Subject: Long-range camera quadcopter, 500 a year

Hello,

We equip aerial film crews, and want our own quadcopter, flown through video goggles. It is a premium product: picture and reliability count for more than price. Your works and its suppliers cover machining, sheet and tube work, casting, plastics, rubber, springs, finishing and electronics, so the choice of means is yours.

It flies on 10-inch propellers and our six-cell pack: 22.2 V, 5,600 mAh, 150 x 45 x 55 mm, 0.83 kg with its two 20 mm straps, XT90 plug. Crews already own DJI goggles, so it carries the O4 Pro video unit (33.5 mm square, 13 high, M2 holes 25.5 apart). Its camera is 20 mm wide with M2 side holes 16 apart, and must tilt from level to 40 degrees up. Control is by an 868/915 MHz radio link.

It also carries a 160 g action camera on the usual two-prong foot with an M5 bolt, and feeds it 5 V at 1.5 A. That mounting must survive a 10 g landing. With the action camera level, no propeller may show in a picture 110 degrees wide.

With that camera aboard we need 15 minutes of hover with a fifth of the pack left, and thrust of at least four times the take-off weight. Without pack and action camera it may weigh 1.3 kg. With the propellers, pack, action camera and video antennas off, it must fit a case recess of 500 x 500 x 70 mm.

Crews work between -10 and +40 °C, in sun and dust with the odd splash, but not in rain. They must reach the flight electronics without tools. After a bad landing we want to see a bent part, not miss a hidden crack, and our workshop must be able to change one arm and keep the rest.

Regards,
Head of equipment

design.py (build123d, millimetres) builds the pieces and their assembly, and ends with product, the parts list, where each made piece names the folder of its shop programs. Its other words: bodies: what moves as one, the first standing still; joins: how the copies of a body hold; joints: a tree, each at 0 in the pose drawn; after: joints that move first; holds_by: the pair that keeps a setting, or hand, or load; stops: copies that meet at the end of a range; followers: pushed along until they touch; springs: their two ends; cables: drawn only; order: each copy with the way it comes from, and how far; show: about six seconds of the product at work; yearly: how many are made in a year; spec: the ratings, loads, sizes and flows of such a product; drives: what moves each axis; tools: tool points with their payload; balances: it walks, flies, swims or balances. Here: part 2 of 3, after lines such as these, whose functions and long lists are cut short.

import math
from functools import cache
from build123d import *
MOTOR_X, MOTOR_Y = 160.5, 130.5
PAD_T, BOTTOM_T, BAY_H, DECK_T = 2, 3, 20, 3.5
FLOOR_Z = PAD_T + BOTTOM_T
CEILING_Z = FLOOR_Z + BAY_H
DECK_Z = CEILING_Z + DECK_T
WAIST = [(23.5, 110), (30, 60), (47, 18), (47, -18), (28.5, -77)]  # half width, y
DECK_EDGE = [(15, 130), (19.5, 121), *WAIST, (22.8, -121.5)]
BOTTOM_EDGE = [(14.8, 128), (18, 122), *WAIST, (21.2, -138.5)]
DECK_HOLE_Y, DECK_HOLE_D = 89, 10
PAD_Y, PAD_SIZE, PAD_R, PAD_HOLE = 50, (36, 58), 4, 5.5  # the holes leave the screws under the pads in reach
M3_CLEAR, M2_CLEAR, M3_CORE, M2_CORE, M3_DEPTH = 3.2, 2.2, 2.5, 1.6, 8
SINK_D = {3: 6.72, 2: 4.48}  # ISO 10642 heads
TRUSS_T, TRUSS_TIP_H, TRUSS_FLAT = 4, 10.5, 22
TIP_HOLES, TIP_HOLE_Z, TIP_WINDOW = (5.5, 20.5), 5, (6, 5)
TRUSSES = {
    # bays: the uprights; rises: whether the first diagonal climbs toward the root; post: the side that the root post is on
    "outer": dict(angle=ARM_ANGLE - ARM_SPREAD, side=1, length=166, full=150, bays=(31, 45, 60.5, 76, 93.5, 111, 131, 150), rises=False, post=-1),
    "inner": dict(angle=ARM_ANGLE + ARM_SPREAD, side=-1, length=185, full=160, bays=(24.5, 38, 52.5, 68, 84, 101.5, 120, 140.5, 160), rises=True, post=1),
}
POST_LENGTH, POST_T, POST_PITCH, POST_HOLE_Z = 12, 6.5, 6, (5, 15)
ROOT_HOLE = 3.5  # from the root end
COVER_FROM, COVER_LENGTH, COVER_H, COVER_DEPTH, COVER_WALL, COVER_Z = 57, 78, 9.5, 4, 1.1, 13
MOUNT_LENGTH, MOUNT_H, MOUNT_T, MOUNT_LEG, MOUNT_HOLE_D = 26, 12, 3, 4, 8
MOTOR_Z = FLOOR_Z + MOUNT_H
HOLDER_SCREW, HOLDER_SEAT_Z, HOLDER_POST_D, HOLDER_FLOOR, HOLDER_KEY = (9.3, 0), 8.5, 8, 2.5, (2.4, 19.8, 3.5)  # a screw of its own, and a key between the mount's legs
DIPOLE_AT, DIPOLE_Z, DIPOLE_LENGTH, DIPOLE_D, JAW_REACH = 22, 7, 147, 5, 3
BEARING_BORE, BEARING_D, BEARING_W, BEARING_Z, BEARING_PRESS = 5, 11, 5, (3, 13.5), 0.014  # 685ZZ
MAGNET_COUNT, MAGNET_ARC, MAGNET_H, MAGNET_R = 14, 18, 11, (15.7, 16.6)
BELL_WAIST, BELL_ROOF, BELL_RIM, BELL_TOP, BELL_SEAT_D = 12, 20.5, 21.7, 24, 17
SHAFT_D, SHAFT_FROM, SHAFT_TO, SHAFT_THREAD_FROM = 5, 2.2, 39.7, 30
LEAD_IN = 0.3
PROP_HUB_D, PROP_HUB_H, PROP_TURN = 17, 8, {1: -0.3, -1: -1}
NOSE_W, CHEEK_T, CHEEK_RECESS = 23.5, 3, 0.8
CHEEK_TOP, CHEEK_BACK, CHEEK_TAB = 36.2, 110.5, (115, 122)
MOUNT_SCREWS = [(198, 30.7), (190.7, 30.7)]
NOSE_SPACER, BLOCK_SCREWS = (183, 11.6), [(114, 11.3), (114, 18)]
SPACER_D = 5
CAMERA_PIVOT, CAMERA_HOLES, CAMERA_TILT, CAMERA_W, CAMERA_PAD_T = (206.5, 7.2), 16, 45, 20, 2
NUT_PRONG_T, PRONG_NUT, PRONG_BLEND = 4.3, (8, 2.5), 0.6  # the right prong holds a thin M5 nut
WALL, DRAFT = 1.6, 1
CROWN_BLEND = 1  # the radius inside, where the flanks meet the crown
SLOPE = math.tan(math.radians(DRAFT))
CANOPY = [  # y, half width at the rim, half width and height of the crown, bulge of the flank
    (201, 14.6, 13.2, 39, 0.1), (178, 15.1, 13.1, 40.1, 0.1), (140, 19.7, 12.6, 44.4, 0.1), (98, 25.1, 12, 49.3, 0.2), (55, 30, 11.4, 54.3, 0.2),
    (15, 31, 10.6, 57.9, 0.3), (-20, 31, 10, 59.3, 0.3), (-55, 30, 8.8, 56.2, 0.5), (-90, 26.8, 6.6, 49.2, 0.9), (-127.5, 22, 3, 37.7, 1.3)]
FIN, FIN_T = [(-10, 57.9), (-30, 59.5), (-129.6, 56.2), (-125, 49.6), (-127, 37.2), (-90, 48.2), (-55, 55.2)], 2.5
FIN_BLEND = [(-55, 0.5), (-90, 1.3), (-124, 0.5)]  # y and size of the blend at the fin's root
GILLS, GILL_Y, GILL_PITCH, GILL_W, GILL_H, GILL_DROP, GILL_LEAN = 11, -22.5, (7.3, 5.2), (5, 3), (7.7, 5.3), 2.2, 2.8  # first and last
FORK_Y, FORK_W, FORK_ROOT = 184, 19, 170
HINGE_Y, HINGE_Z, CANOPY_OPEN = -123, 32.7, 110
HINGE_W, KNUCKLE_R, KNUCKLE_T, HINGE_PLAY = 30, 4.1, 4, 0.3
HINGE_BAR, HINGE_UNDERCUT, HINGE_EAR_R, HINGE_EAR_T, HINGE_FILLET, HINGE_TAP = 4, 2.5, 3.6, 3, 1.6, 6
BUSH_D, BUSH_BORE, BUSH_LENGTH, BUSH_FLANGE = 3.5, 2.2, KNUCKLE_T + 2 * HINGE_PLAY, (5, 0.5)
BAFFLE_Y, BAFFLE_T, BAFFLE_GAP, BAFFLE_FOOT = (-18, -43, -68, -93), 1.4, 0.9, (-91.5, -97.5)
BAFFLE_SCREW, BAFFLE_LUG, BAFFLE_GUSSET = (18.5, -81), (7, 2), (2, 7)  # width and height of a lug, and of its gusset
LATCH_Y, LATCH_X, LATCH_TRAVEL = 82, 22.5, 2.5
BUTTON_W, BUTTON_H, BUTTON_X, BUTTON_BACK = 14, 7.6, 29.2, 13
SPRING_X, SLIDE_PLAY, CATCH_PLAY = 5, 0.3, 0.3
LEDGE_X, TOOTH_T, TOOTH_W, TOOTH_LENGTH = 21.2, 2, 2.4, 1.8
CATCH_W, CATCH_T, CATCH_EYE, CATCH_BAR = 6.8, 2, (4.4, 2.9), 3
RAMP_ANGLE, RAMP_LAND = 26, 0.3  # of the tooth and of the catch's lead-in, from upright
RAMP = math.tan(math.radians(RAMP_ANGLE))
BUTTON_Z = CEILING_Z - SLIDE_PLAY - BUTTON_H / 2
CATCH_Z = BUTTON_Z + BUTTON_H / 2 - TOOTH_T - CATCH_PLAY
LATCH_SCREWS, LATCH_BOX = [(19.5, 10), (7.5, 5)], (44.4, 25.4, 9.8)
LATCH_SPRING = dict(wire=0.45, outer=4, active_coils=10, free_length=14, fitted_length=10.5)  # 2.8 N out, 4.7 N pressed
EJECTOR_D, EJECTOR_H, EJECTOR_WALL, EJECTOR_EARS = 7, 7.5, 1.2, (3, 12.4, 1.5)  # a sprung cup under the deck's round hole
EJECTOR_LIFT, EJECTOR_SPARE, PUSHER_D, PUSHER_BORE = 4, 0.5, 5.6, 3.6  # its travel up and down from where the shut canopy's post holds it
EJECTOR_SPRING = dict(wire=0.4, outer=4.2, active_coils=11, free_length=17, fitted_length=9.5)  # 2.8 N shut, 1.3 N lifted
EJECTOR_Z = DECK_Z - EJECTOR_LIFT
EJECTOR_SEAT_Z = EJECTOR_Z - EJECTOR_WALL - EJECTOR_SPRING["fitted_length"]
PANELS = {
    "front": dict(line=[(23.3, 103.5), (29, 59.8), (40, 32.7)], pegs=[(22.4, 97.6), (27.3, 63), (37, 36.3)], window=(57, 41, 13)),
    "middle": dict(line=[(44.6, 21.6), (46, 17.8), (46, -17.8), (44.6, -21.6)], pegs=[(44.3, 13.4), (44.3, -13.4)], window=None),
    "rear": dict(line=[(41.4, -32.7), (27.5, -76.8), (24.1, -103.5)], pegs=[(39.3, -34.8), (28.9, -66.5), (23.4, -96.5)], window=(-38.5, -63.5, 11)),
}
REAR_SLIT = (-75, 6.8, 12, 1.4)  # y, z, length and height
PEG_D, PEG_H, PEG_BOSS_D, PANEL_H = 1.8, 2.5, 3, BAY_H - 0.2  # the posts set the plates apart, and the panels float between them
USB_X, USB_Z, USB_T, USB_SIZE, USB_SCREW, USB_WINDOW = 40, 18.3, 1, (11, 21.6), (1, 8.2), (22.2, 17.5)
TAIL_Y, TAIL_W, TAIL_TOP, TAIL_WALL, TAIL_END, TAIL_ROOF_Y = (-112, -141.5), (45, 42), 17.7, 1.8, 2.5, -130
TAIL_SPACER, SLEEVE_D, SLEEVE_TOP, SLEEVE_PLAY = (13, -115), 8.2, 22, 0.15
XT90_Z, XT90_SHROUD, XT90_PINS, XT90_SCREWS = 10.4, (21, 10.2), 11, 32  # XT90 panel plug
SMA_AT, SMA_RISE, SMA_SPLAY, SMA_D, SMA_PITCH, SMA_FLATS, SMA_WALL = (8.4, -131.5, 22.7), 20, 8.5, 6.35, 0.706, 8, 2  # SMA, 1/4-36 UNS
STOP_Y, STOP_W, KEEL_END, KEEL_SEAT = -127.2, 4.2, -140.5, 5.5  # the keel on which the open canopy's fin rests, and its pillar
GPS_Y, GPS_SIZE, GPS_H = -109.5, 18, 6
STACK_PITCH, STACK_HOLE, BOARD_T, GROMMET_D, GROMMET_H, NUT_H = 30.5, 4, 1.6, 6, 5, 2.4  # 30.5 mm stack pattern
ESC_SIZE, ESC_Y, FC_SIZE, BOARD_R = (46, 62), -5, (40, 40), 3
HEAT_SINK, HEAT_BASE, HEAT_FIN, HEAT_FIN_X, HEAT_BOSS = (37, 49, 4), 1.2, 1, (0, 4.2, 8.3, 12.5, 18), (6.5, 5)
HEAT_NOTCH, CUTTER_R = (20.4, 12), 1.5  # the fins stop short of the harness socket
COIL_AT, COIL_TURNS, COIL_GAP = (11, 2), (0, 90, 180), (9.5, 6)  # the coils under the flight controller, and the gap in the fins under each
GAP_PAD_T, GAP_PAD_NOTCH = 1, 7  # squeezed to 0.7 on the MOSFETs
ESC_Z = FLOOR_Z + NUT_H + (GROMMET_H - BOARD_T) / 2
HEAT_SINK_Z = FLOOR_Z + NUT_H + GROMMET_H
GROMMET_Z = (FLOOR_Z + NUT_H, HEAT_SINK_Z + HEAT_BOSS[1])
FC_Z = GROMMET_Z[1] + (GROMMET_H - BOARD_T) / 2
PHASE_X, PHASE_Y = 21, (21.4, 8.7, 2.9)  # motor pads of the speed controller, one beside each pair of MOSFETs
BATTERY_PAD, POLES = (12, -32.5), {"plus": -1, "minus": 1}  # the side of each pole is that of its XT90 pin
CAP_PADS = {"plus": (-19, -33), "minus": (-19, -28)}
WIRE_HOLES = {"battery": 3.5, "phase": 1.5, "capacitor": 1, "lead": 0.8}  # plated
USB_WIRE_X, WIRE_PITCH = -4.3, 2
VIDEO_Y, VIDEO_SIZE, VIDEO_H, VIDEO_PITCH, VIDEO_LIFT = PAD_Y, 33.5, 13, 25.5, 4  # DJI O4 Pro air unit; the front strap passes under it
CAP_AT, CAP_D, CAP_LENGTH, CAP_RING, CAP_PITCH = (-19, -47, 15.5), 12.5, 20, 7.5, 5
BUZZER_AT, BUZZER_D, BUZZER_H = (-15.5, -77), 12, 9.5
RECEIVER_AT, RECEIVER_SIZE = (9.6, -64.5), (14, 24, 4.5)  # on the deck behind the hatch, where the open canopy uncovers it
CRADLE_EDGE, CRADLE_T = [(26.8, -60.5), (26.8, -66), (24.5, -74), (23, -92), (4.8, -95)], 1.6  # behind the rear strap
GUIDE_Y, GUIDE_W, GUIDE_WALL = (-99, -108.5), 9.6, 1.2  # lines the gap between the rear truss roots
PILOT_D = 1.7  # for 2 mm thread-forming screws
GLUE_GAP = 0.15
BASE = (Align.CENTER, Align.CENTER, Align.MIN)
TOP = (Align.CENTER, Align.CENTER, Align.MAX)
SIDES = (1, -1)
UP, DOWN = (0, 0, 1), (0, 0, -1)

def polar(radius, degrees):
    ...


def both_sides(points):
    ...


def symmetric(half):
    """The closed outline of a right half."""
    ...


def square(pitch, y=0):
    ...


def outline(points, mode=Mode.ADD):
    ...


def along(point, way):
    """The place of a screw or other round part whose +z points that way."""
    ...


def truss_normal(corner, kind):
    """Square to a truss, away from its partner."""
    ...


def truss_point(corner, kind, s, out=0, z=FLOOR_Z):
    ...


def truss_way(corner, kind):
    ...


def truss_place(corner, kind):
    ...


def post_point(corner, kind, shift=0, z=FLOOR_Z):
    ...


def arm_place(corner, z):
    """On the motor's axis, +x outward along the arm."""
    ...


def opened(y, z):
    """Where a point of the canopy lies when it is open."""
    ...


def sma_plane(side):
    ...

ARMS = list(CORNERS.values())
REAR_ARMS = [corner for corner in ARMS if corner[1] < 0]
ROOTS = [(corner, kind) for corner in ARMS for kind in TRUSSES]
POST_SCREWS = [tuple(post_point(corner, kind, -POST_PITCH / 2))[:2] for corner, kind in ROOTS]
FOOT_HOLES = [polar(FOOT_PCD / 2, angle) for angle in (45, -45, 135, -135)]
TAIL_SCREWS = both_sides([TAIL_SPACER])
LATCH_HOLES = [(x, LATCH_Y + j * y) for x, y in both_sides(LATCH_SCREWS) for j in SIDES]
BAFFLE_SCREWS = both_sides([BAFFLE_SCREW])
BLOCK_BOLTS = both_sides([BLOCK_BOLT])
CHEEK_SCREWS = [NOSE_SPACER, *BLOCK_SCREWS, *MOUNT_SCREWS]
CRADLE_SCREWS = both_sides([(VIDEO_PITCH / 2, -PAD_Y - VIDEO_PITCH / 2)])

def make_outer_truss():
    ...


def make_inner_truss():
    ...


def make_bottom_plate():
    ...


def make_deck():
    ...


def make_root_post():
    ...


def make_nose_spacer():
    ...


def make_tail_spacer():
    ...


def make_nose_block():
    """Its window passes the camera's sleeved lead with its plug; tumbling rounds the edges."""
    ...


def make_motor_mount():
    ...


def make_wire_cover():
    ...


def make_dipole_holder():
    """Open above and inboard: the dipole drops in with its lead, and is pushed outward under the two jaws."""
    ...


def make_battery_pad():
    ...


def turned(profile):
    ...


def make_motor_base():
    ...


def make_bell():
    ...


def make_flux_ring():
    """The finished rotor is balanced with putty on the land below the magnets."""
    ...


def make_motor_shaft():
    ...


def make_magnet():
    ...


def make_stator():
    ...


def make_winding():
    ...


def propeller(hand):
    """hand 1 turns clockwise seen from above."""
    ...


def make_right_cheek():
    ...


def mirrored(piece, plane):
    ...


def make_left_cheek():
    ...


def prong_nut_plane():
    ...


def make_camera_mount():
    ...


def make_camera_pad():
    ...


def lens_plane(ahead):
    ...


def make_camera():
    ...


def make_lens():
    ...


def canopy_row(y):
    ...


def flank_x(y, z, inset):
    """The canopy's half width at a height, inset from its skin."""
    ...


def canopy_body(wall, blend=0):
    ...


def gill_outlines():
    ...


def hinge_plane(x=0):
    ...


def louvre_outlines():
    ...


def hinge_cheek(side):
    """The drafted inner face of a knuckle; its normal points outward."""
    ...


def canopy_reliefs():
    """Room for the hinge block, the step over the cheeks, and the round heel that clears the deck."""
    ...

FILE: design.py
def canopy_catches():
    """Two tabs under the canopy; a button's tooth enters the eye of each, over the lead-in below it."""
    inner, outer, foot = LEDGE_X + SLIDE_PLAY, LEDGE_X + SLIDE_PLAY + CATCH_T, CATCH_Z - CATCH_BAR
    rise = lambda z: (z - CATCH_Z) * SLOPE
    low, high = DECK_Z + 4.2, DECK_Z + 7.4  # in the flank's wall
    knee, tip = CATCH_Z - RAMP_LAND, inner + (CATCH_BAR - RAMP_LAND) * RAMP
    with BuildPart() as part:
        with BuildSketch(Plane.XZ.offset(-LATCH_Y)):
            for side in SIDES:
                outline([(side * x, z) for x, z in ((inner - rise(high), high), (inner - rise(knee), knee), (tip, foot), (outer + rise(foot), foot), (outer + rise(low), low))])
        extrude(amount=CATCH_W, both=True)
        with BuildSketch(Plane.YZ):
            outline([(LATCH_Y + j * (CATCH_W / 2 + rise(z)), z) for j, z in ((-1, foot), (1, foot), (1, high), (-1, high))])
            with Locations((LATCH_Y, CATCH_Z)):
                Rectangle(*CATCH_EYE, align=(Align.CENTER, Align.MIN), mode=Mode.SUBTRACT)
        extrude(amount=2 * outer, both=True, mode=Mode.INTERSECT)
    return part.part


def canopy_fin():
    foot, top = min(z for _, z in FIN), max(z for _, z in FIN) + 1
    with BuildPart() as part:
        with BuildSketch(Plane.YZ):
            outline(FIN)
        extrude(amount=FIN_T, both=True)
        with BuildSketch(Plane.XZ):
            outline(symmetric([(FIN_T / 2, foot), (FIN_T / 2 - (top - foot) * SLOPE, top)]))
        extrude(amount=-2 * HINGE_Y, mode=Mode.INTERSECT)
        for y, size in FIN_BLEND:
            crown, half = canopy_row(y)[3], FIN_T / 2 - 0.5
            with BuildSketch(Plane.XZ.offset(-y)):
                outline(symmetric([(half + size + 1, crown - 0.6), (half, crown + size + 0.4)]))
        loft()
    return part.part


def canopy_pusher():
    """A hollow post under the crown; it holds the ejector down."""
    height = canopy_row(DECK_HOLE_Y)[3] - WALL / 2 - EJECTOR_Z
    spread = height * SLOPE / 2
    with BuildPart() as part:
        with Locations((0, DECK_HOLE_Y, EJECTOR_Z)):
            Cone(PUSHER_D / 2, PUSHER_D / 2 + spread, height, align=BASE)
            Cone(PUSHER_BORE / 2, PUSHER_BORE / 2 - spread, height, align=BASE, mode=Mode.SUBTRACT)
    return part.part


def knuckle(side):
    with BuildPart() as part:
        with Locations(hinge_plane(side * (HINGE_W / 2 + HINGE_PLAY))):
            Cylinder(KNUCKLE_R, 2 * KNUCKLE_T)
        split(bisect_by=hinge_cheek(side))
    return part.part


def bush_seat(side):
    """The bore for a hinge bush, and the way in for its flange."""
    with BuildPart() as part:
        with Locations(along((side * (HINGE_W / 2 + HINGE_PLAY + KNUCKLE_T), HINGE_Y, HINGE_Z), (side, 0, 0))):
            Cylinder(BUSH_D / 2 + 0.12, KNUCKLE_T + 0.3, align=TOP)
            Cylinder(BUSH_FLANGE[0] / 2 + 0.3, 8, align=BASE)
    return part.part


def canopy_room():
    """The hollow runs out toward the fork, whose prongs are solid."""
    body = canopy_body(WALL, CROWN_BLEND)
    with BuildPart() as part:
        add(body)
        with BuildSketch(Plane.YZ):
            outline([(FORK_ROOT, canopy_row(FORK_ROOT)[3]), (FORK_Y + 1, CHEEK_TOP), (210, CHEEK_TOP), (210, canopy_row(FORK_ROOT)[3])])
        extrude(amount=HINGE_W, both=True, mode=Mode.SUBTRACT)
    return part.part


def make_canopy():
    skin, room, fin, catches, pusher, reliefs = canopy_body(0), canopy_room(), canopy_fin(), canopy_catches(), canopy_pusher(), canopy_reliefs()
    knuckles, seats = [knuckle(side) for side in SIDES], [bush_seat(side) for side in SIDES]
    with BuildPart() as part:
        add([skin, fin])
        with Locations(hinge_plane()):
            Cylinder(KNUCKLE_R, HINGE_W + 2)
        add(room, mode=Mode.SUBTRACT)
        add([*knuckles, catches, pusher])
        add([reliefs, *seats], mode=Mode.SUBTRACT)
        with BuildSketch(Plane.YZ):
            for vent in gill_outlines() + louvre_outlines():
                outline(vent)
        extrude(amount=WAIST[2][0], both=True, mode=Mode.SUBTRACT)
        with BuildSketch(Plane.XY.offset(DECK_Z)):  # the fork round the action camera mount
            outline(symmetric([(FORK_W / 2, 210), (FORK_W / 2, FORK_Y + 2), (FORK_W / 2 - 2, FORK_Y)]))
        extrude(amount=20, mode=Mode.SUBTRACT)
    return part.part


def make_baffle():
    """Screens the gills from inside, and stays on the deck when the canopy lifts."""
    def blade_section(y):
        top = canopy_row(y)[3] - GILL_DROP - 0.6
        low = top - GILL_H[0] - 2
        return [(flank_x(y, z, WALL + BAFFLE_GAP + inset), z) for z, inset in ((top, 0), (low, 0), (low, BAFFLE_T), (top, BAFFLE_T))]

    (front, back), (x, y) = BAFFLE_FOOT, BAFFLE_SCREW
    with BuildPart() as part:
        for side in SIDES:
            for station in BAFFLE_Y:
                with BuildSketch(Plane.XZ.offset(-station)):
                    outline([(side * out, z) for out, z in blade_section(station)])
            loft(ruled=True)
        with BuildSketch(Plane.XZ.offset(-front)):  # the foot
            top = canopy_row(back)[3] - WALL - 1.4
            knee = (flank_x(back, DECK_Z + 6, WALL + BAFFLE_GAP), DECK_Z + 6)
            outline(symmetric([(knee[0], DECK_Z), knee, (flank_x(back, top, WALL + BAFFLE_GAP), top)]))
            with Locations((0, DECK_Z)):
                SlotOverall(14, 7, rotation=90, mode=Mode.SUBTRACT)
        extrude(amount=front - back)
        with BuildSketch(Plane.XY.offset(DECK_Z)):
            with Locations(*both_sides([(x, (y + front - 2) / 2)])):
                SlotCenterToCenter(y - front + 2, BAFFLE_LUG[0], rotation=90)
            with Locations(*BAFFLE_SCREWS):
                Circle(M3_CLEAR / 2, mode=Mode.SUBTRACT)
        extrude(amount=BAFFLE_LUG[1])
        with BuildSketch(*[Plane.YZ.offset(side * (x - BAFFLE_LUG[0] / 2 - 0.5)) for side in SIDES]):
            outline([(front, DECK_Z), (y, DECK_Z), (y, DECK_Z + BAFFLE_LUG[1]), (front, DECK_Z + BAFFLE_GUSSET[1])])
        extrude(amount=BAFFLE_GUSSET[0] / 2, both=True)
    return part.part


def hinge_plan():
    """The bar, and an ear under each tail screw."""
    (x, y), front = TAIL_SPACER, HINGE_Y + HINGE_BAR / 2
    with BuildSketch() as plan:
        with Locations((0, HINGE_Y)):
            Rectangle(HINGE_W, HINGE_BAR)
        for side in SIDES:
            outline([(side * (x - HINGE_EAR_R), front), (side * HINGE_W / 2, front), (side * HINGE_W / 2, y), (side * (x - HINGE_EAR_R), y)])
        with Locations(*TAIL_SCREWS):
            Circle(HINGE_EAR_R)
        fillet([v for v in plan.vertices() if (abs(v.X) < x and abs(v.Y - front) < 0.01) or (abs(v.X) > x and front + 1 < v.Y < y - 1)], HINGE_FILLET)
    return plan.sketch


def make_hinge_block():
    plan = hinge_plan()
    with BuildPart() as part:
        extrude(plan, amount=HINGE_EAR_T)
        with Locations((0, HINGE_Y)):
            Box(HINGE_W, HINGE_BAR, HINGE_Z - DECK_Z, align=BASE)
        with Locations((0, HINGE_Y, HINGE_Z - DECK_Z)):
            Cylinder(HINGE_BAR / 2, HINGE_W, rotation=(0, 90, 0))
        chamfer(part.edges().filter_by(Axis.X).group_by(Axis.Z)[0].sort_by(Axis.Y)[0], HINGE_UNDERCUT)
        with Locations(*[(*point, HINGE_EAR_T) for point in TAIL_SCREWS]):
            Hole(M3_CLEAR / 2)
        with Locations(*[along((side * HINGE_W / 2, HINGE_Y, HINGE_Z - DECK_Z), (side, 0, 0)) for side in SIDES]):
            CounterBoreHole(M2_CORE / 2, 1, HINGE_TAP, HINGE_TAP + 1.5)
    return part.part


def make_hinge_bush():
    with BuildPart() as part:
        Cylinder(BUSH_D / 2, BUSH_LENGTH, align=BASE)
        with Locations((0, 0, BUSH_LENGTH)):
            Cylinder(BUSH_FLANGE[0] / 2, BUSH_FLANGE[1], align=BASE)
            Hole(BUSH_BORE / 2)
    return part.part


def make_button():
    """The right one; turned over, it is the left."""
    (x0, y0), (x1, y1) = WAIST[:2]
    slant = (x1 - x0) / (y0 - y1) * BUTTON_W / 2
    window, ramp = CATCH_T + LATCH_TRAVEL + 3 * SLIDE_PLAY, TOOTH_T - RAMP_LAND
    with BuildPart() as part:
        with BuildSketch():
            outline([(BUTTON_BACK, -BUTTON_W / 2), (BUTTON_X + slant, -BUTTON_W / 2), (BUTTON_X - slant, BUTTON_W / 2), (BUTTON_BACK, BUTTON_W / 2)])
        extrude(amount=BUTTON_H / 2, both=True)
        chamfer(part.faces().sort_by(Axis.X)[-1].edges(), 0.5)
        with Locations((BUTTON_BACK + 1.25, 0)):  # ears that stop it
            Box(2.5, BUTTON_W + 3, BUTTON_H)
        with Locations((LEDGE_X + window / 2, 0)):
            Box(window, CATCH_W + CATCH_EYE[0] - TOOTH_W, BUTTON_H, mode=Mode.SUBTRACT)
        with BuildSketch(Plane.XZ):  # the upper tooth holds the catch, which pushes it aside by the ramp as the canopy shuts
            for k in SIDES:
                outline([(LEDGE_X + x, k * (BUTTON_H / 2 - z)) for x, z in ((0, 0), (TOOTH_LENGTH - ramp * RAMP, 0), (TOOTH_LENGTH, ramp), (TOOTH_LENGTH, TOOTH_T), (0, TOOTH_T))])
        extrude(amount=TOOTH_W / 2, both=True)
        with Locations(along((BUTTON_BACK, 0, 0), (-1, 0, 0))):
            Cylinder(LATCH_SPRING["outer"] / 2 + SLIDE_PLAY, SPRING_X + LATCH_SPRING["fitted_length"] - BUTTON_BACK, align=TOP, mode=Mode.SUBTRACT)
    return part.part


def make_latch_housing():
    """Guides both buttons and the ejector; the deck is its lid."""
    depth, back, play = BUTTON_H + 2 * SLIDE_PLAY, BUTTON_BACK - LATCH_TRAVEL, 2 * SLIDE_PLAY
    well, cup = CEILING_Z - EJECTOR_SEAT_Z, CEILING_Z - EJECTOR_Z + EJECTOR_H + EJECTOR_SPARE
    low = (Align.MIN, Align.CENTER, Align.MAX)
    with BuildPart() as part:
        Box(*LATCH_BOX, align=TOP)
        with Locations((0, DECK_HOLE_Y - LATCH_Y)):
            Box(EJECTOR_D + 3, EJECTOR_EARS[1] + 3, LATCH_BOX[2], align=TOP)
            Cylinder(EJECTOR_D / 2 + 0.2, well + EJECTOR_WALL, align=TOP)
            CounterBoreHole(EJECTOR_SPRING["outer"] / 2 + SLIDE_PLAY, EJECTOR_D / 2 + SLIDE_PLAY, cup, well)
            Box(EJECTOR_EARS[0] + play, EJECTOR_EARS[1] + play, cup, align=TOP, mode=Mode.SUBTRACT)
        with PolarLocations(back, 2):
            Box(BUTTON_X, BUTTON_W + play, depth, align=low, mode=Mode.SUBTRACT)
            Box(LATCH_TRAVEL + 2.5, BUTTON_W + 3 + play, depth, align=low, mode=Mode.SUBTRACT)
        with PolarLocations(SPRING_X, 2):
            Box(back, LATCH_SPRING["outer"] + play, CEILING_Z - BUTTON_Z + LATCH_SPRING["outer"] / 2 + SLIDE_PLAY, align=low, mode=Mode.SUBTRACT)
        with Locations(*[(x, y - LATCH_Y) for x, y in LATCH_HOLES]):
            Hole(PILOT_D / 2, 6.5)
    return part.part


def make_ejector():
    """Holds the latched canopy up against its catches, and lifts it clear of them when the buttons are pressed. Its ears stop under the deck."""
    with BuildPart() as part:
        Cylinder(EJECTOR_D / 2, EJECTOR_H, align=TOP)
        chamfer(part.edges().filter_by(GeomType.CIRCLE), LEAD_IN)
        with Locations((0, 0, -DECK_T)):
            Box(*EJECTOR_EARS, align=TOP)
        with Locations((0, 0, -EJECTOR_WALL)):
            Cylinder(EJECTOR_D / 2 - EJECTOR_WALL + 0.1, EJECTOR_H, align=TOP, mode=Mode.SUBTRACT)
    return part.part


def coil_spring(sizes):
    """The room that its coils take"""
    with BuildPart() as part:
        with BuildSketch():
            Circle(sizes["outer"] / 2)
            Circle(sizes["outer"] / 2 - sizes["wire"], mode=Mode.SUBTRACT)
        extrude(amount=sizes["fitted_length"])
    return part.part


def make_latch_spring():
    return coil_spring(LATCH_SPRING)


def make_ejector_spring():
    return coil_spring(EJECTOR_SPRING)


# ======== Side panels and tail: laser-sintered nylon, dyed
def side_panel(name):
    line, pegs, window = PANELS[name].values()
    with BuildPart() as part:
        with BuildSketch(Plane.XY.offset(FLOOR_Z)):
            outline([*line, *[(x - WALL, y) for x, y in reversed(line)]])
            with Locations(*pegs):
                Circle(PEG_BOSS_D / 2)
        extrude(amount=PANEL_H)
        with Locations(*[(*peg, FLOOR_Z - PEG_H) for peg in pegs]):
            Cylinder(PEG_D / 2, BAY_H + 2 * PEG_H, align=BASE)
        chamfer(part.edges().group_by(Axis.Z)[0] + part.edges().group_by(Axis.Z)[-1], LEAD_IN)
        if window:
            with Locations((line[1][0], (window[0] + window[1]) / 2, FLOOR_Z)):
                Box(40, window[0] - window[1], window[2], align=BASE, mode=Mode.SUBTRACT)
        if name == "front":  # the release button's notch
            with Locations((BUTTON_X, LATCH_Y, CEILING_Z)):
                Box(20, BUTTON_W + 4 * SLIDE_PLAY, BUTTON_H + 3 * SLIDE_PLAY, align=TOP, mode=Mode.SUBTRACT)
        if name == "rear":  # a slit beside the buzzer
            with BuildSketch(Plane.YZ):
                with Locations(REAR_SLIT[:2]):
                    SlotOverall(*REAR_SLIT[2:])
            extrude(amount=line[0][0], mode=Mode.SUBTRACT)
        if name == "middle":  # the USB window, and two posts for its board
            with Locations((line[1][0], 0, USB_WINDOW[1])):
                Box(8, USB_WINDOW[0], CEILING_Z - USB_WINDOW[1], align=BASE, mode=Mode.SUBTRACT)
            with Locations(*[(USB_X + USB_SCREW[0], j * USB_SCREW[1], USB_Z) for j in SIDES]):
                with Locations((0.8, 0)):
                    Box(6.2, 4.6, 7, align=TOP)
                Hole(PILOT_D / 2, 7)
    return part.part


def make_right_front_panel():
    return side_panel("front")


def make_left_front_panel():
    return mirrored(side_panel("front"), Plane.YZ)


def make_middle_panel():
    return side_panel("middle")


def make_right_rear_panel():
    return side_panel("rear")


def make_left_rear_panel():
    return mirrored(side_panel("rear"), Plane.YZ)


def tail_plan(inset=0, front=0, back=0):
    return symmetric([(TAIL_W[0] / 2 - inset, TAIL_Y[0] + front), (TAIL_W[1] / 2 - inset, TAIL_Y[1] + back)])


def xt90_plane(ahead=0):
    return Plane((0, TAIL_Y[1] + ahead, XT90_Z), x_dir=(1, 0, 0), z_dir=(0, -1, 0))


def xt90_outline(grow):
    """The keyed shroud of an XT90: the chamfered end, on the right, is minus, and the square end plus."""
    w, h, key = XT90_SHROUD[0] / 2 + grow, XT90_SHROUD[1] / 2 + grow, 2.8 + 0.6 * grow
    return [(-w, -h), (w - key, -h), (w, key - h), (w, h - key), (w - key, h), (-w, h)]

def make_tail_block():
    with BuildPart() as part:
        with BuildSketch(Plane.XY.offset(PAD_T)):
            outline(tail_plan())
        extrude(amount=TAIL_TOP - PAD_T)
        chamfer(part.faces().sort_by(Axis.Y)[0].edges(), 0.7)
        with Locations((0, BOTTOM_EDGE[-1][1] - 0.2, FLOOR_Z)):
            Box(60, 40, BOTTOM_T, align=(Align.CENTER, Align.MIN, Align.MAX), mode=Mode.SUBTRACT)
        with BuildSketch(Plane.XY.offset(FLOOR_Z)):
            outline(tail_plan(TAIL_WALL, 1, TAIL_END))
        extrude(amount=TAIL_TOP - FLOOR_Z - TAIL_WALL, mode=Mode.SUBTRACT)
        with Locations((0, TAIL_ROOF_Y, FLOOR_Z)):
            Box(2 * TAIL_SPACER[0] + 4, 30, BAY_H, align=(Align.CENTER, Align.MIN, Align.MIN), mode=Mode.SUBTRACT)
        with Locations(*[(*point, FLOOR_Z) for point in TAIL_SCREWS]):
            Cylinder(SLEEVE_D / 2, SLEEVE_TOP - FLOOR_Z, align=BASE)
        with Locations(*[(x, y, FLOOR_Z) for x, y in both_sides([(TAIL_SPACER[0] + 5.5, TAIL_SPACER[1])])]):
            Box(6, 3, TAIL_TOP - FLOOR_Z, align=BASE)
        with Locations(*[(*point, SLEEVE_TOP) for point in TAIL_SCREWS]):
            Hole(SPACER_D / 2 + SLEEVE_PLAY)
        with BuildSketch(xt90_plane()):
            outline(xt90_outline(0.15))
        extrude(amount=-TAIL_END, mode=Mode.SUBTRACT)
        with Locations(xt90_plane()):
            with GridLocations(XT90_SCREWS, 0, 2, 1):
                CounterSinkHole(1.7, SINK_D[3] / 2, TAIL_END, 90)
    return part.part


def make_antenna_mount():
    """The notch in the open canopy's fin rests on a keel between the sockets, 17 mm from the hinge."""
    step, (tip, notch, root) = DECK_EDGE[-1][1] - 0.2, (opened(*point) for point in FIN[2:5])
    seat, brow = notch + (root - notch).normalized() * KEEL_SEAT, DECK_Z - WALL
    corner, drop = opened(HINGE_Y - HINGE_Z + DECK_Z, CANOPY[-1][3] + HINGE_PLAY), Vector(0, -2 * HINGE_PLAY)
    with BuildPart() as room:
        with BuildSketch(Plane.XY.offset(TAIL_TOP)):
            outline(tail_plan(TAIL_WALL, 1))
        extrude(amount=brow - TAIL_TOP)
        for side in SIDES:
            split(bisect_by=sma_plane(side).offset(-SMA_WALL), keep=Keep.BOTTOM)
        with BuildSketch(Plane.YZ):  # the roof thickens along the sockets' slope
            outline([(step, brow), (step, brow - 3.1), (step - 8.5, brow)])
        extrude(amount=TAIL_W[0], both=True, mode=Mode.SUBTRACT)
    with BuildPart() as part:
        with BuildSketch(Plane.XY.offset(TAIL_TOP)):
            outline(tail_plan())
        extrude(amount=DECK_Z - TAIL_TOP)
        for side in SIDES:
            split(bisect_by=sma_plane(side), keep=Keep.BOTTOM)
        add(room.part, mode=Mode.SUBTRACT)
        with Locations((0, step, CEILING_Z)):
            Box(60, 20, DECK_T, align=(Align.CENTER, Align.MIN, Align.MIN), mode=Mode.SUBTRACT)
        with Locations(*[(*point, SLEEVE_TOP) for point in TAIL_SCREWS]):  # eyes round the tail spacers
            Cylinder(SLEEVE_D / 2, CEILING_Z - SLEEVE_TOP, align=BASE)
        with Locations(*[(x, y, SLEEVE_TOP) for x, y in both_sides([(TAIL_SPACER[0] + 5.5, TAIL_SPACER[1])])]):
            Box(6, 5, CEILING_Z - SLEEVE_TOP, align=BASE)
        with Locations(*[(*point, CEILING_Z) for point in TAIL_SCREWS]):
            Hole(SPACER_D / 2 + SLEEVE_PLAY, CEILING_Z - SLEEVE_TOP)
        with BuildSketch(Plane.YZ):  # the keel lies on the tail block, and its pillar stands on the bottom plate between the battery pins
            heel = notch + (tip - notch) * (KEEL_END - notch.X) / (tip.X - notch.X)
            outline([(KEEL_END, TAIL_TOP), (TAIL_ROOF_Y + 0.3, TAIL_TOP), (TAIL_ROOF_Y + 0.3, TAIL_TOP - TAIL_WALL), (STOP_Y, TAIL_TOP - TAIL_WALL), (STOP_Y, FLOOR_Z), (step, FLOOR_Z), (step, brow),
                     *[(point.X, point.Y) for point in (root + drop, seat + drop, seat, notch, heel)]])
        extrude(amount=STOP_W / 2, both=True)
        with BuildSketch(Plane.YZ):  # the fin's way to the keel
            outline([(point.X, point.Y) for point in (root + drop, seat + drop, Vector(seat.X, DECK_Z), Vector(root.X, DECK_Z))])
        extrude(amount=FIN_T / 2 + HINGE_PLAY, both=True, mode=Mode.SUBTRACT)
        with BuildSketch(Plane.YZ):  # a groove for the end of the canopy's skin
            outline([(step, DECK_Z), (corner.X, corner.Y - HINGE_PLAY), (corner.X - 1.6, DECK_Z)])
        extrude(amount=(HINGE_W + KNUCKLE_T) / 2, both=True, mode=Mode.SUBTRACT)
        with Locations(*[sma_plane(side) for side in SIDES]):
            Hole(SMA_D / 2 + 0.15, SMA_WALL + 0.5)
            with Locations((0, SMA_FLATS / 2 + 0.15, -SMA_WALL + 0.5)):  # ledges keep the sockets' hexagons from turning
                Box(7, 1, 2.5, align=(Align.CENTER, Align.MIN, Align.MAX))
    return part.part


def make_cradle():
    """Carries the capacitor and the buzzer; its two walls keep the battery leads off the truss roots."""
    (x, _, z), front, ring = CAP_AT, CRADLE_EDGE[0][1], CAP_D / 2 + 1.55
    with BuildPart() as part:
        with BuildSketch(Plane.XY.offset(FLOOR_Z)):
            outline(symmetric([*CRADLE_EDGE, (GUIDE_W / 2, GUIDE_Y[1])]))
        extrude(amount=CRADLE_T)
        with BuildSketch(Plane.XY.offset(FLOOR_Z)):
            with Locations(*both_sides([((GUIDE_W - GUIDE_WALL) / 2, sum(GUIDE_Y) / 2)])):
                RectangleRounded(GUIDE_WALL, GUIDE_Y[0] - GUIDE_Y[1], GUIDE_WALL / 2 - 0.05)
        extrude(amount=PANEL_H)
        with BuildSketch(Plane.XZ.offset(-front)) as upright:
            with Locations((x, FLOOR_Z)):
                Rectangle(2 * ring, z + ring - FLOOR_Z, align=(Align.CENTER, Align.MIN))
            chamfer(upright.vertices().group_by(Axis.Y)[-1], 4.5)
        extrude(amount=CAP_RING)
        with Locations((*BUZZER_AT, FLOOR_Z)):
            Cylinder(BUZZER_D / 2 + 1.3, 6, align=BASE)
        with Locations(*[(*point, FLOOR_Z) for point in CRADLE_SCREWS]):
            Cylinder(2.25, 6.5, align=BASE)
            Cylinder(PILOT_D / 2, 5.5, align=BASE, mode=Mode.SUBTRACT)
        with Locations(along((x, front, z), (0, 1, 0))):
            Hole(CAP_D / 2 + GLUE_GAP, CAP_RING)
        with Locations((*BUZZER_AT, FLOOR_Z + CRADLE_T)):
            Cylinder(BUZZER_D / 2 + GLUE_GAP, BUZZER_H, align=BASE, mode=Mode.SUBTRACT)
    return part.part


# ======== Cooling of the speed controller
def heat_sink_channels():
    """Between the fins, from end to end; the outer ones stop at the bosses."""
    width, length, _ = HEAT_SINK
    with BuildSketch() as channels:
        for a, b in zip(HEAT_FIN_X, HEAT_FIN_X[1:]):
            with Locations(*both_sides([((a + b) / 2, 0)])):
                Rectangle(b - a - HEAT_FIN, length + 10)
        with Locations(*square(STACK_PITCH)):
            Rectangle(HEAT_BOSS[0], HEAT_BOSS[0], mode=Mode.SUBTRACT)
        fillet([v for v in channels.vertices() if abs(v.Y) < length / 2], CUTTER_R + 0.1)
        with Locations((0, HEAT_NOTCH[1] - length / 2)):
            Rectangle(HEAT_NOTCH[0], HEAT_NOTCH[1] + 5, align=(Align.CENTER, Align.MAX))
    return channels.sketch


def coil_gaps():
    with BuildSketch() as gaps:
        with Locations(*[Vector(COIL_AT).rotate(Axis.Z, turn) for turn in COIL_TURNS]):
            Rectangle(*COIL_GAP)
    return gaps.sketch


def make_heat_sink():
    """Its bosses space the two boards."""
    channels, gaps = heat_sink_channels(), coil_gaps()
    with BuildPart() as part:
        Box(*HEAT_SINK, align=BASE)
        with Locations(*square(STACK_PITCH)):
            Box(HEAT_BOSS[0], *HEAT_BOSS, align=BASE)
        with BuildSketch(Plane.XY.offset(HEAT_BASE)):
            add([channels, gaps])
        extrude(amount=HEAT_BOSS[1], mode=Mode.SUBTRACT)
        with Locations(*square(STACK_PITCH)):
            Hole(M3_CLEAR / 2)
    return part.part


def make_gap_pad():
    with BuildPart() as part:
        with BuildSketch():
            Rectangle(*HEAT_SINK[:2])
            with Locations(*[(math.copysign(HEAT_SINK[0] / 2, x), y) for x, y in square(STACK_PITCH)]):
                SlotCenterToCenter(HEAT_SINK[0] - STACK_PITCH, GAP_PAD_NOTCH, mode=Mode.SUBTRACT)
        extrude(amount=GAP_PAD_T)
    return part.part


# ======== Circuit boards, bare
def lead_places(cores):
    return [(k - (cores - 1) / 2) * WIRE_PITCH for k in range(cores)]


def stack_board(size, middle, wires):
    with BuildPart() as part:
        with BuildSketch():
            with Locations((0, middle)):
                RectangleRounded(*size, BOARD_R)
            with Locations(*square(STACK_PITCH)):
                Circle(STACK_HOLE / 2, mode=Mode.SUBTRACT)
            for kind, points in wires.items():
                with Locations(*points):
                    Circle(WIRE_HOLES[kind] / 2, mode=Mode.SUBTRACT)
        extrude(amount=BOARD_T)
    return part.part


def make_speed_controller():
    return stack_board(ESC_SIZE, ESC_Y, {"battery": both_sides([BATTERY_PAD]), "capacitor": CAP_PADS.values(), "phase": both_sides([(PHASE_X, j * y) for y in PHASE_Y for j in SIDES])})


def make_flight_controller():
    return stack_board(FC_SIZE, 0, {})


def usb_outline():
    (x, y), cut = (size / 2 for size in USB_SIZE), 3
    return [(x, -y), (x, y), (cut - x, y), (-x, y - cut), (-x, cut - y), (cut - x, -y)]


def make_usb_board():
    with BuildPart() as part:
        with BuildSketch():
            outline(usb_outline())
            with Locations(*[(USB_SCREW[0], j * USB_SCREW[1]) for j in SIDES]):
                Circle(M2_CLEAR / 2, mode=Mode.SUBTRACT)
        extrude(amount=USB_T)
    return part.part


# ======== Bought parts, to their catalogue sizes
def make_screw(head, d, length):
    r = d / 2
    crown, socket_top = {
        "button": ([(r, 0), (0.95 * d, 0), (0.95 * d, 0.08 * d), (0.85 * d, 0.24 * d), (0.65 * d, 0.43 * d), (0.42 * d, 0.55 * d), (0, 0.55 * d)], 0.55 * d),
        "pan": ([(r, 0), (d, 0), (d, 0.36 * d), (0.85 * d, 0.62 * d), (0.6 * d, 0.8 * d), (0, 0.8 * d)], 0.8 * d),
        "sunk": ([(r, -0.62 * d), (1.12 * d, 0), (0, 0)], 0),
    }[head]
    with BuildPart() as part:
        with BuildSketch(Plane.XZ):
            outline([(0, -length), (0.8 * r, -length), (r, 0.1 * d - length), *crown])
        revolve(axis=Axis.Z)
        with BuildSketch(Plane.XY.offset(socket_top)):
            RegularPolygon(d / 3, 6, major_radius=False)
        extrude(amount=-0.38 * d, mode=Mode.SUBTRACT)
    return part.part


def make_nut(d, flats, height, collar=0, flange=0):
    with BuildPart() as part:
        with BuildSketch():
            RegularPolygon(flats / 2, 6, major_radius=False)
        extrude(amount=height)
        if collar:
            with Locations((0, 0, height)):
                Cone(0.47 * flats, 0.4 * flats, collar, align=BASE)
        if flange:
            Cylinder(flange / 2, 1, align=BASE)
        Hole(d / 2)
    return part.part


def make_ring(bore, outside, height, align=BASE):
    with BuildPart() as part:
        Cylinder(outside / 2, height, align=align)
        Hole(bore / 2)
    return part.part


def make_o_ring():
    with BuildPart() as part:
        Torus(3, 0.5)
    return part.part


def make_grommet():
    low, high, r = (GROMMET_H - BOARD_T) / 2, (GROMMET_H + BOARD_T) / 2, GROMMET_D / 2
    return turned([(1.5, 0), (r - 0.4, 0), (r, 0.8), (r, low), (STACK_HOLE / 2, low), (STACK_HOLE / 2, high), (r, high), (r, GROMMET_H - 0.8), (r - 0.4, GROMMET_H), (1.5, GROMMET_H)])


def make_video_unit():
    with BuildPart() as part:
        with BuildSketch():
            RectangleRounded(VIDEO_SIZE, VIDEO_SIZE, 3)
        extrude(amount=VIDEO_H)
        chamfer(part.edges().group_by(Axis.Z)[-1], 1.5)
        with Locations((0, 0, VIDEO_H)):
            with GridLocations(3, 0, 7, 1):
                Box(1.4, 24, 1.2, align=TOP, mode=Mode.SUBTRACT)
        with Locations(*square(VIDEO_PITCH)):
            Cylinder(1, 5, align=BASE, mode=Mode.SUBTRACT)
        with BuildSketch(Plane.YZ.offset(-VIDEO_SIZE / 2)):  # USB-C socket and card slot, behind the left front window
            with Locations((0, 3.5)):
                SlotOverall(8.4, 2.6)
            with Locations((0, 7.5)):
                Rectangle(11.2, 1)
        extrude(amount=6, mode=Mode.SUBTRACT)
    return part.part


def make_module(width, length, height):
    with BuildPart() as part:
        with BuildSketch():
            RectangleRounded(width, length, 1.5)
        extrude(amount=height)
        chamfer(part.edges().group_by(Axis.Z)[-1], 0.6)
    return part.part


def make_can(d, height):
    with BuildPart() as part:
        Cylinder(d / 2, height, align=BASE)
        fillet(part.edges().filter_by(GeomType.CIRCLE), 0.6)
    return part.part


def make_xt90_housing():
    with BuildPart() as part:
        with BuildSketch():
            outline(xt90_outline(0))
        extrude(amount=-14)
        with BuildSketch(Plane.XY.offset(-TAIL_END)):
            RectangleRounded(XT90_SCREWS + 6, XT90_SHROUD[1] - 0.4, 2)
            with GridLocations(XT90_SCREWS, 0, 2, 1):
                Circle(1.5, mode=Mode.SUBTRACT)
        extrude(amount=-4)
        with BuildSketch():
            outline(xt90_outline(-1))
        extrude(amount=-10, mode=Mode.SUBTRACT)
        with GridLocations(XT90_PINS, 0, 2, 1):
            Hole(2.25)
    return part.part


def make_xt90_pin():
    with BuildPart() as part:
        with Locations((0, 0, -0.8)):
            Cylinder(2.25, 18, align=TOP)
            chamfer(part.edges().group_by(Axis.Z)[-1], 0.5)
            for angle in (0, 90):
                Box(5, 0.5, 6, rotation=(0, 0, angle), align=TOP, mode=Mode.SUBTRACT)
    return part.part


def make_sma_socket():
    with BuildPart() as part:
        with BuildSketch(Plane.XY.offset(-SMA_WALL)):
            RegularPolygon(SMA_FLATS / 2, 6, major_radius=False)
        extrude(amount=-1.6)
        with Locations((0, 0, -SMA_WALL)):
            Cylinder(SMA_D / 2, 10, align=BASE)
            Cylinder(1.8, 6, align=TOP)
    return part.part


def make_antenna_plug():
    with BuildPart() as part:
        with BuildSketch(Plane.XY.offset(4)):
            RegularPolygon(SMA_FLATS / 2, 6, major_radius=False)
        extrude(amount=6)
        with Locations((0, 0, 10)):
            Cylinder(3.8, 3, align=BASE)
        Cylinder(SMA_D / 2, 8, align=BASE, mode=Mode.SUBTRACT)
    return part.part


def make_antenna():
    stalk = turned([(0, 13), (2.9, 13), (2.7, 25), (2.3, 26), (2.1, 34), (1.6, 35), (1.6, 107), (0, 107)])
    rings = ((3.4, 105.5, 0, 6), (11.2, 117, 0, 6), (6.6, 129, 30, 6))
    with BuildPart() as part:
        add(stalk)
        ConvexPolyhedron([(*polar(r, turn + k * 360 / count), z) for r, z, turn, count in rings for k in range(count)])
    return part.part


def make_dipole():
    end = DIPOLE_LENGTH / 2
    half = [(DIPOLE_D / 2, 15), (1.5, 17), (0.65, 17.5), (0.65, end - 12), (1.8, end - 10), (1.8, end - 1.2), (1, end), (0, end)]
    return turned([*half, *[(r, -z) for r, z in reversed(half)]])


# ======== Places
MOTORS = [arm_place(corner, MOTOR_Z) for corner in ARMS]
PROP_Z = MOTOR_Z + BELL_TOP
CAMERA = Pos(0, *CAMERA_PIVOT) * Rot(CAMERA_TILT, 0, 0)
CHEEK_X = NOSE_W / 2 + CHEEK_T
USB_PLACES = [Rot(0, 0, angle) * Pos(USB_X, 0, USB_Z) for angle in (0, 180)]
CLOCKWISE = [corner for corner in ARMS if corner[0] == corner[1]]
ANTICLOCKWISE = [corner for corner in ARMS if corner[0] != corner[1]]


def prop_place(corner):
    sx, sy = corner
    return Pos(sx * MOTOR_X, sy * MOTOR_Y, PROP_Z) * Rot(0, 0, PROP_TURN[sy] if sx == sy else 180 - PROP_TURN[sy])


def cover_place(corner):
    middle = truss_point(corner, "inner", COVER_FROM + COVER_LENGTH / 2, -TRUSS_T / 2, COVER_Z)
    return Location(Plane(middle, x_dir=truss_way(corner, "inner"), z_dir=-truss_normal(corner, "inner")))


def root_screw_place(corner, kind, z):
    truss = TRUSSES[kind]
    return along(truss_point(corner, kind, truss["length"] - ROOT_HOLE, -truss["post"] * TRUSS_T / 2, FLOOR_Z + z), truss_normal(corner, kind) * -truss["post"])


def sideways(x, points):
    """Places on both sides of the body, +z outward."""
    return [along((side * x, y, z), (side, 0, 0)) for side in SIDES for y, z in points]


if __name__ == "__main__":
    outer_truss, inner_truss, root_post, motor_mount, wire_cover = make_outer_truss(), make_inner_truss(), make_root_post(), make_motor_mount(), make_wire_cover()
    motor_base, stator, winding, bell, flux_ring = make_motor_base(), make_stator(), make_winding(), make_bell(), make_flux_ring()
    magnet, motor_shaft, o_ring, shaft_washer = make_magnet(), make_motor_shaft(), make_o_ring(), make_ring(3.2, 7, 0.5)
    outer_ring, inner_ring = make_ring(7, BEARING_D, BEARING_W), make_ring(BEARING_BORE, 6.9, BEARING_W)
    cw_propeller, ccw_propeller, prop_nut = propeller(1), propeller(-1), make_nut(5, 8, 5.4, 1.7, 11.8)
    dipole_holder, dipole, battery_pad = make_dipole_holder(), make_dipole(), make_battery_pad()
    tail_spacer, camera_pad, middle_panel = make_tail_spacer(), make_camera_pad(), make_middle_panel()
    button, latch_spring, hinge_bush = make_button(), make_latch_spring(), make_hinge_bush()
    xt90_pin, sma_socket, sma_nut, antenna_plug, antenna = make_xt90_pin(), make_sma_socket(), make_nut(SMA_D, SMA_FLATS, 2), make_antenna_plug(), make_antenna()
    grommet, video_spacer, stack_nut, lock_nut = make_grommet(), make_ring(2.2, 4, VIDEO_LIFT), make_nut(3, 5.5, NUT_H), make_nut(3, 5.5, NUT_H, 1.6)
    m3_insert = make_ring(3, 4, 4, TOP)
    m3x6, m3x8, m3x10, m3x12 = (make_screw("button", 3, length) for length in (6, 8, 10, 12))
    m3x6_sunk, m3x8_sunk, m3x25_sunk = (make_screw("sunk", 3, length) for length in (6, 8, 25))
    m2x6, m2x10, m2x8_sunk, m2x10_sunk = make_screw("pan", 2, 6), make_screw("pan", 2, 10), make_screw("sunk", 2, 8), make_screw("sunk", 2, 10)
    assembly = Compound(children=[
        Pos(0, 0, PAD_T) * make_bottom_plate(),  # Bottom plate-1
        Pos(0, 0, CEILING_Z) * make_deck(),  # Deck-1
        *[Pos(0, j * PAD_Y, 0) * battery_pad for j in SIDES],  # Battery pad
        *[truss_place(corner, "outer") * outer_truss for corner in ARMS],  # Outer truss
        *[truss_place(corner, "inner") * inner_truss for corner in ARMS],  # Inner truss
        *[Plane(post_point(*root), x_dir=truss_way(*root), z_dir=UP).location * root_post for root in ROOTS],  # Root post
        *[root_screw_place(*root, z) * m3x10 for root in ROOTS for z in POST_HOLE_Z],  # Root screw
        *[along((*point, PAD_T), DOWN) * m3x8_sunk for point in POST_SCREWS + TAIL_SCREWS + BLOCK_BOLTS],  # Bottom screw
        *[Pos(*point, DECK_Z) * m3x8_sunk for point in POST_SCREWS + BLOCK_BOLTS],  # Deck screw
        *[arm_place(corner, FLOOR_Z) * motor_mount for corner in ARMS],  # Motor mount
        *[along(truss_point(*root, s, TRUSS_T / 2, FLOOR_Z + TIP_HOLE_Z), truss_normal(*root)) * m3x8 for root in ROOTS for s in TIP_HOLES],  # Tip screw
        *[cover_place(corner) * wire_cover for corner in ARMS],  # Wire cover
        *[place * motor_base for place in MOTORS],  # Motor base
        *[place * stator for place in MOTORS],  # Stator
        *[place * winding for place in MOTORS],  # Winding
        *[place * Pos(0, 0, z) * outer_ring for place in MOTORS for z in BEARING_Z],  # Bearing outer ring
        *[place * Pos(0, 0, z) * inner_ring for place in MOTORS for z in BEARING_Z],  # Bearing inner ring
        *[place * bell for place in MOTORS],  # Bell
        *[place * flux_ring for place in MOTORS],  # Flux ring
        *[place * Rot(0, 0, k * 360 / MAGNET_COUNT) * magnet for place in MOTORS for k in range(MAGNET_COUNT)],  # Magnet
        *[place * motor_shaft for place in MOTORS],  # Motor shaft
        *[place * Pos(0, 0, (SHAFT_FROM + BEARING_Z[0]) / 2) * o_ring for place in MOTORS],  # Shaft O-ring
        *[place * along((0, 0, SHAFT_FROM), DOWN) * shaft_washer for place in MOTORS],  # Shaft washer
        *[place * along((0, 0, SHAFT_FROM - 0.5), DOWN) * m3x6 for place in MOTORS],  # Shaft screw
        *[place * along((*hole, -MOUNT_T), DOWN) * m3x6 for place in MOTORS for hole in FOOT_HOLES],  # Motor screw
        *[prop_place(corner) * cw_propeller for corner in CLOCKWISE],  # Clockwise propeller
        *[prop_place(corner) * ccw_propeller for corner in ANTICLOCKWISE],  # Anticlockwise propeller
        *[place * Pos(0, 0, BELL_TOP + PROP_HUB_H) * prop_nut for place in MOTORS],  # Propeller nut
        *[arm_place(corner, 0) * dipole_holder for corner in REAR_ARMS],  # Dipole holder
        *[arm_place(corner, HOLDER_SEAT_Z) * along((*HOLDER_SCREW, 0), DOWN) * m3x8 for corner in REAR_ARMS],  # Holder screw
        *[arm_place(corner, DIPOLE_Z) * along((DIPOLE_AT, 0, 0), (0, 1, 0)) * dipole for corner in REAR_ARMS],  # Dipole
        Plane.YZ.offset(NOSE_W / 2).location * make_right_cheek(),  # Right cheek-1
        Plane((-NOSE_W / 2, 0, 0), x_dir=(0, 1, 0), z_dir=(-1, 0, 0)).location * make_left_cheek(),  # Left cheek-1
        along((-NOSE_W / 2, *NOSE_SPACER), (1, 0, 0)) * make_nose_spacer(),  # Nose spacer-1
        make_nose_block(),  # Nose block-1
        *[place * m3x8 for place in sideways(CHEEK_X, CHEEK_SCREWS)],  # Cheek screw
        make_camera_mount(),  # Action camera mount-1
        prong_nut_plane().location * make_nut(5, *PRONG_NUT),  # Mount nut-1
        *[place * m3_insert for place in sideways(NOSE_W / 2, MOUNT_SCREWS)],  # Mount insert
        CAMERA * make_camera(),  # Camera-1
        CAMERA * lens_plane(15).location * make_lens(),  # Camera lens-1
        *[CAMERA * Plane.YZ.offset(side * (NOSE_W - CAMERA_PAD_T) / 2 - CAMERA_PAD_T / 2).location * camera_pad for side in SIDES],  # Camera pad
        *[CAMERA * place * m2x6 for place in sideways(CHEEK_X - CHEEK_RECESS, [(0, 0), (0, CAMERA_HOLES)])],  # Camera screw
        make_right_front_panel(),  # Right front panel-1
        make_left_front_panel(),  # Left front panel-1
        *[Rot(0, 0, angle) * middle_panel for angle in (0, 180)],  # Middle panel
        make_right_rear_panel(),  # Right rear panel-1
        make_left_rear_panel(),  # Left rear panel-1
        make_canopy(),  # Canopy-1
        Pos(0, 0, DECK_Z) * make_hinge_block(),  # Hinge block-1
        *[Pos(*point, DECK_Z + HINGE_EAR_T) * m3x12 for point in TAIL_SCREWS],  # Tail screw
        *[place * hinge_bush for place in sideways(HINGE_W / 2, [(HINGE_Y, HINGE_Z)])],  # Hinge bush
        *[place * m2x10 for place in sideways(HINGE_W / 2 + BUSH_LENGTH + BUSH_FLANGE[1], [(HINGE_Y, HINGE_Z)])],  # Hinge screw
        make_baffle(),  # Baffle-1
        *[Pos(*point, DECK_Z + BAFFLE_LUG[1]) * m3x10 for point in BAFFLE_SCREWS],  # Baffle screw
        *[along((*point, CEILING_Z), DOWN) * lock_nut for point in BAFFLE_SCREWS],  # Baffle nut
        Pos(0, LATCH_Y, CEILING_Z) * make_latch_housing(),  # Latch housing-1
        Pos(0, DECK_HOLE_Y, EJECTOR_Z) * make_ejector(),  # Ejector-1
        Pos(0, DECK_HOLE_Y, EJECTOR_SEAT_Z) * make_ejector_spring(),  # Ejector spring-1
        *[Pos(0, LATCH_Y, BUTTON_Z) * Rot(0, angle, 0) * button for angle in (0, 180)],  # Release button
        *[place * latch_spring for place in sideways(SPRING_X, [(LATCH_Y, BUTTON_Z)])],  # Latch spring
        *[Pos(*point, DECK_Z) * m2x8_sunk for point in LATCH_HOLES],  # Latch screw
        *[Pos(*point, FLOOR_Z) * tail_spacer for point in TAIL_SCREWS],  # Tail spacer
        make_tail_block(),  # Tail block-1
        xt90_plane().location * make_xt90_housing(),  # Battery plug-1
        *[xt90_plane().location * Pos(side * XT90_PINS / 2, 0) * xt90_pin for side in SIDES],  # Battery plug pin
        *[xt90_plane().location * Pos(side * XT90_SCREWS / 2, 0) * m3x6_sunk for side in SIDES],  # Plug screw
        make_antenna_mount(),  # Antenna mount-1
        *[sma_plane(side).location * sma_socket for side in SIDES],  # SMA socket
        *[sma_plane(side).location * sma_nut for side in SIDES],  # SMA nut
        *[sma_plane(side).location * antenna_plug for side in SIDES],  # Antenna plug
        *[sma_plane(side).location * antenna for side in SIDES],  # Video antenna
        *[along((*point, PAD_T), DOWN) * m3x25_sunk for point in square(STACK_PITCH)],  # Stack screw
        *[Pos(*point, FLOOR_Z) * stack_nut for point in square(STACK_PITCH)],  # Stack nut
        *[Pos(*point, z) * grommet for z in GROMMET_Z for point in square(STACK_PITCH)],  # Grommet
        *[Pos(*point, GROMMET_Z[1] + GROMMET_H) * lock_nut for point in square(STACK_PITCH)],  # Stack lock nut
        Pos(0, 0, ESC_Z) * make_speed_controller(),  # Speed controller-1
        Pos(0, 0, HEAT_SINK_Z - GAP_PAD_T) * make_gap_pad(),  # Gap pad-1
        Pos(0, 0, HEAT_SINK_Z) * make_heat_sink(),  # Heat sink-1
        Pos(0, 0, FC_Z) * make_flight_controller(),  # Flight controller-1
        USB_PLACES[0] * make_usb_board(),  # USB outlet board-1
        USB_PLACES[1] * make_usb_board(),  # USB port board-1
        *[place * Pos(USB_SCREW[0], j * USB_SCREW[1], USB_T) * m2x6 for place in USB_PLACES for j in SIDES],  # USB screw
        Pos(0, VIDEO_Y, FLOOR_Z + VIDEO_LIFT) * make_video_unit(),  # Video unit-1
        *[Pos(*point, FLOOR_Z) * video_spacer for point in square(VIDEO_PITCH, VIDEO_Y)],  # Video spacer
        *[along((*point, PAD_T), DOWN) * m2x10_sunk for point in square(VIDEO_PITCH, VIDEO_Y)],  # Video screw
        make_cradle(),  # Cradle-1
        *[along((*point, PAD_T), DOWN) * m2x8_sunk for point in CRADLE_SCREWS],  # Cradle screw
        along(CAP_AT, (0, -1, 0)) * make_can(CAP_D, CAP_LENGTH),  # Capacitor-1
        Pos(*BUZZER_AT, FLOOR_Z + CRADLE_T) * make_can(BUZZER_D, BUZZER_H),  # Buzzer-1
        Pos(*RECEIVER_AT, DECK_Z) * make_module(*RECEIVER_SIZE),  # Receiver-1
        Pos(0, GPS_Y, DECK_Z) * make_module(GPS_SIZE, GPS_SIZE, GPS_H),  # Satellite module-1
    ])

# ======== The product
def copies(name, count, start=1):
    return [f"{name}-{k}" for k in range(start, start + count)]


def share(name, count, k):
    """The copies of a piece that belong to the k-th arm or side."""
    return copies(name, count, k * count + 1)


def made(name, material, finish):
    return {name: {"folder": name.lower().replace(" ", "_"), "material": material, "finish": finish}}


def thread(d, pitch, start, stop, male=False):
    return {"male": male, "d": d, "pitch": pitch, "from": list(start), "to": list(stop)}


def plastics_screw(head, length):
    return {"bought": f"{head} thread-forming screw for plastics 2 x {length}", "material": "steel", "finish": "blackened steel", "grams": 0.2,
            "threads": [thread(2, -0.8, (0, 0, -1.24 * (head == "countersunk")), (0, 0, -length), True)]}


def put(names, way=UP, travel=30):
    return {"put": [names] if isinstance(names, str) else list(names), "from": [round(v, 4) for v in way], "travel": travel}


def first(name):
    return {"put": [name]}


GRAPHITE, BLACK, ANODISED = "#39393b anodised", "#252527 plastic", "#222224 anodised"
STATOR = "wound stator 3110, 12 slots, 900 rpm/V, 25 V 50 A"
VIDEO_CAMERA = "DJI O4 Pro camera, 1/1.3 inch, 155 degrees, with the 200 mm coaxial lead"
XT90 = "XT90 male panel plug, 90 A"
ANTENNA = "5.8 GHz circularly polarised antenna with SMA plug, 100 mm stalk"
PIECES = {
    **{k: v for name in ("Bottom plate", "Deck", "Outer truss", "Inner truss") for k, v in made(name, "aluminium 7075-T6", GRAPHITE).items()},
    **{k: v for name in ("Motor mount", "Motor base", "Bell", "Right cheek", "Left cheek", "Hinge block") for k, v in made(name, "aluminium 7075-T6", ANODISED).items()},
    **{k: v for name in ("Root post", "Nose spacer", "Nose block", "Tail spacer", "Heat sink") for k, v in made(name, "aluminium 6061-T6", ANODISED).items()},
    **{k: v for name in ("Latch housing", "Release button", "Ejector", "Action camera mount", "Right front panel", "Left front panel", "Middle panel",
                         "Right rear panel", "Left rear panel", "Tail block", "Antenna mount", "Dipole holder", "Cradle") for k, v in made(name, "PA12", BLACK).items()},
    **{k: v for name in ("Speed controller", "Flight controller", "USB port board", "USB outlet board") for k, v in made(name, "FR4", "black plastic").items()},
    **made("Canopy", "ASA", BLACK), **made("Wire cover", "ASA", "#77787a plastic"), **made("Baffle", "PA12", "#e0121c plastic"),
    **made("Battery pad", "rubber EPDM", "black rubber"),
    **made("Camera pad", "silicone", "black rubber"),
    **made("Gap pad", "silicone", "grey rubber"),  # a filled grade that conducts 3 W/m K
    **made("Flux ring", "mild steel S235", "blackened steel"), **made("Motor shaft", "stainless steel 420", "stainless steel"),
    **made("Hinge bush", "aluminium 6061-T6", ANODISED), **made("Latch spring", "stainless steel 304", "stainless steel"),
    **made("Ejector spring", "stainless steel 304", "stainless steel"),
    **{name: {"bought": f"{size} with thread-locking patch", "finish": "blackened steel"} for name, size in {
        "Root screw": "ISO7380 M3x10", "Tip screw": "ISO7380 M3x8", "Cheek screw": "ISO7380 M3x8", "Motor screw": "ISO7380 M3x6", "Shaft screw": "ISO7380 M3x6",
        "Holder screw": "ISO7380 M3x8", "Tail screw": "ISO7380 M3x12", "Bottom screw": "ISO10642 M3x8", "Deck screw": "ISO10642 M3x8", "Plug screw": "ISO10642 M3x6",
        "Stack screw": "ISO10642 M3x25", "Video screw": "ISO10642 M2x10", "Camera screw": "ISO7045 M2x6", "Hinge screw": "ISO7045 M2x10"}.items()},
    "Stack nut": {"bought": "ISO4032 M3", "finish": "blackened steel"}, "Stack lock nut": {"bought": "ISO10511 M3", "finish": "blackened steel"},
    "Latch screw": plastics_screw("countersunk", 8), "Cradle screw": plastics_screw("countersunk", 8),
    "Baffle screw": {"bought": "ISO7380 M3x10", "finish": "blackened steel"}, "Baffle nut": {"bought": "ISO10511 M3", "finish": "blackened steel"},
    "Mount nut": {"bought": "ISO4035 M5", "finish": "stainless steel"}, "USB screw": plastics_screw("pan-head", 6),
    "Mount insert": {"bought": "INSERT M3x4"},
    "Bearing outer ring": {"bought": "BEARING 685"}, "Bearing inner ring": {"bought": "BEARING 685"},
    "Shaft O-ring": {"bought": "ORING 5x1"}, "Shaft washer": {"bought": "ISO7089 M3", "finish": "brass"},
    "Stator": {"bought": STATOR, "material": "electrical steel", "finish": "#2c3a30 paint", "grams": 24},
    "Winding": {"bought": STATOR, "material": "copper", "finish": "copper", "grams": 20},
    "Magnet": {"bought": "arc magnet N52H, 11 x 5.2 x 0.9", "material": "neodymium", "finish": "nickel", "grams": 0.38},  # north and south face inward in turn: one piece for both
    "Clockwise propeller": {"bought": "three-blade propeller 10 x 5, clockwise, 5 mm bore", "material": "PA6-GF30", "finish": "#6b6c6f plastic", "grams": 17},
    "Anticlockwise propeller": {"bought": "three-blade propeller 10 x 5, anticlockwise, 5 mm bore", "material": "PA6-GF30", "finish": "#6b6c6f plastic", "grams": 17},
    "Propeller nut": {"bought": "flange lock nut DIN 6926 M5", "material": "steel", "finish": "blackened steel", "grams": 2, "threads": [thread(5, 0.8, (0, 0, 0), (0, 0, 5.4))]},
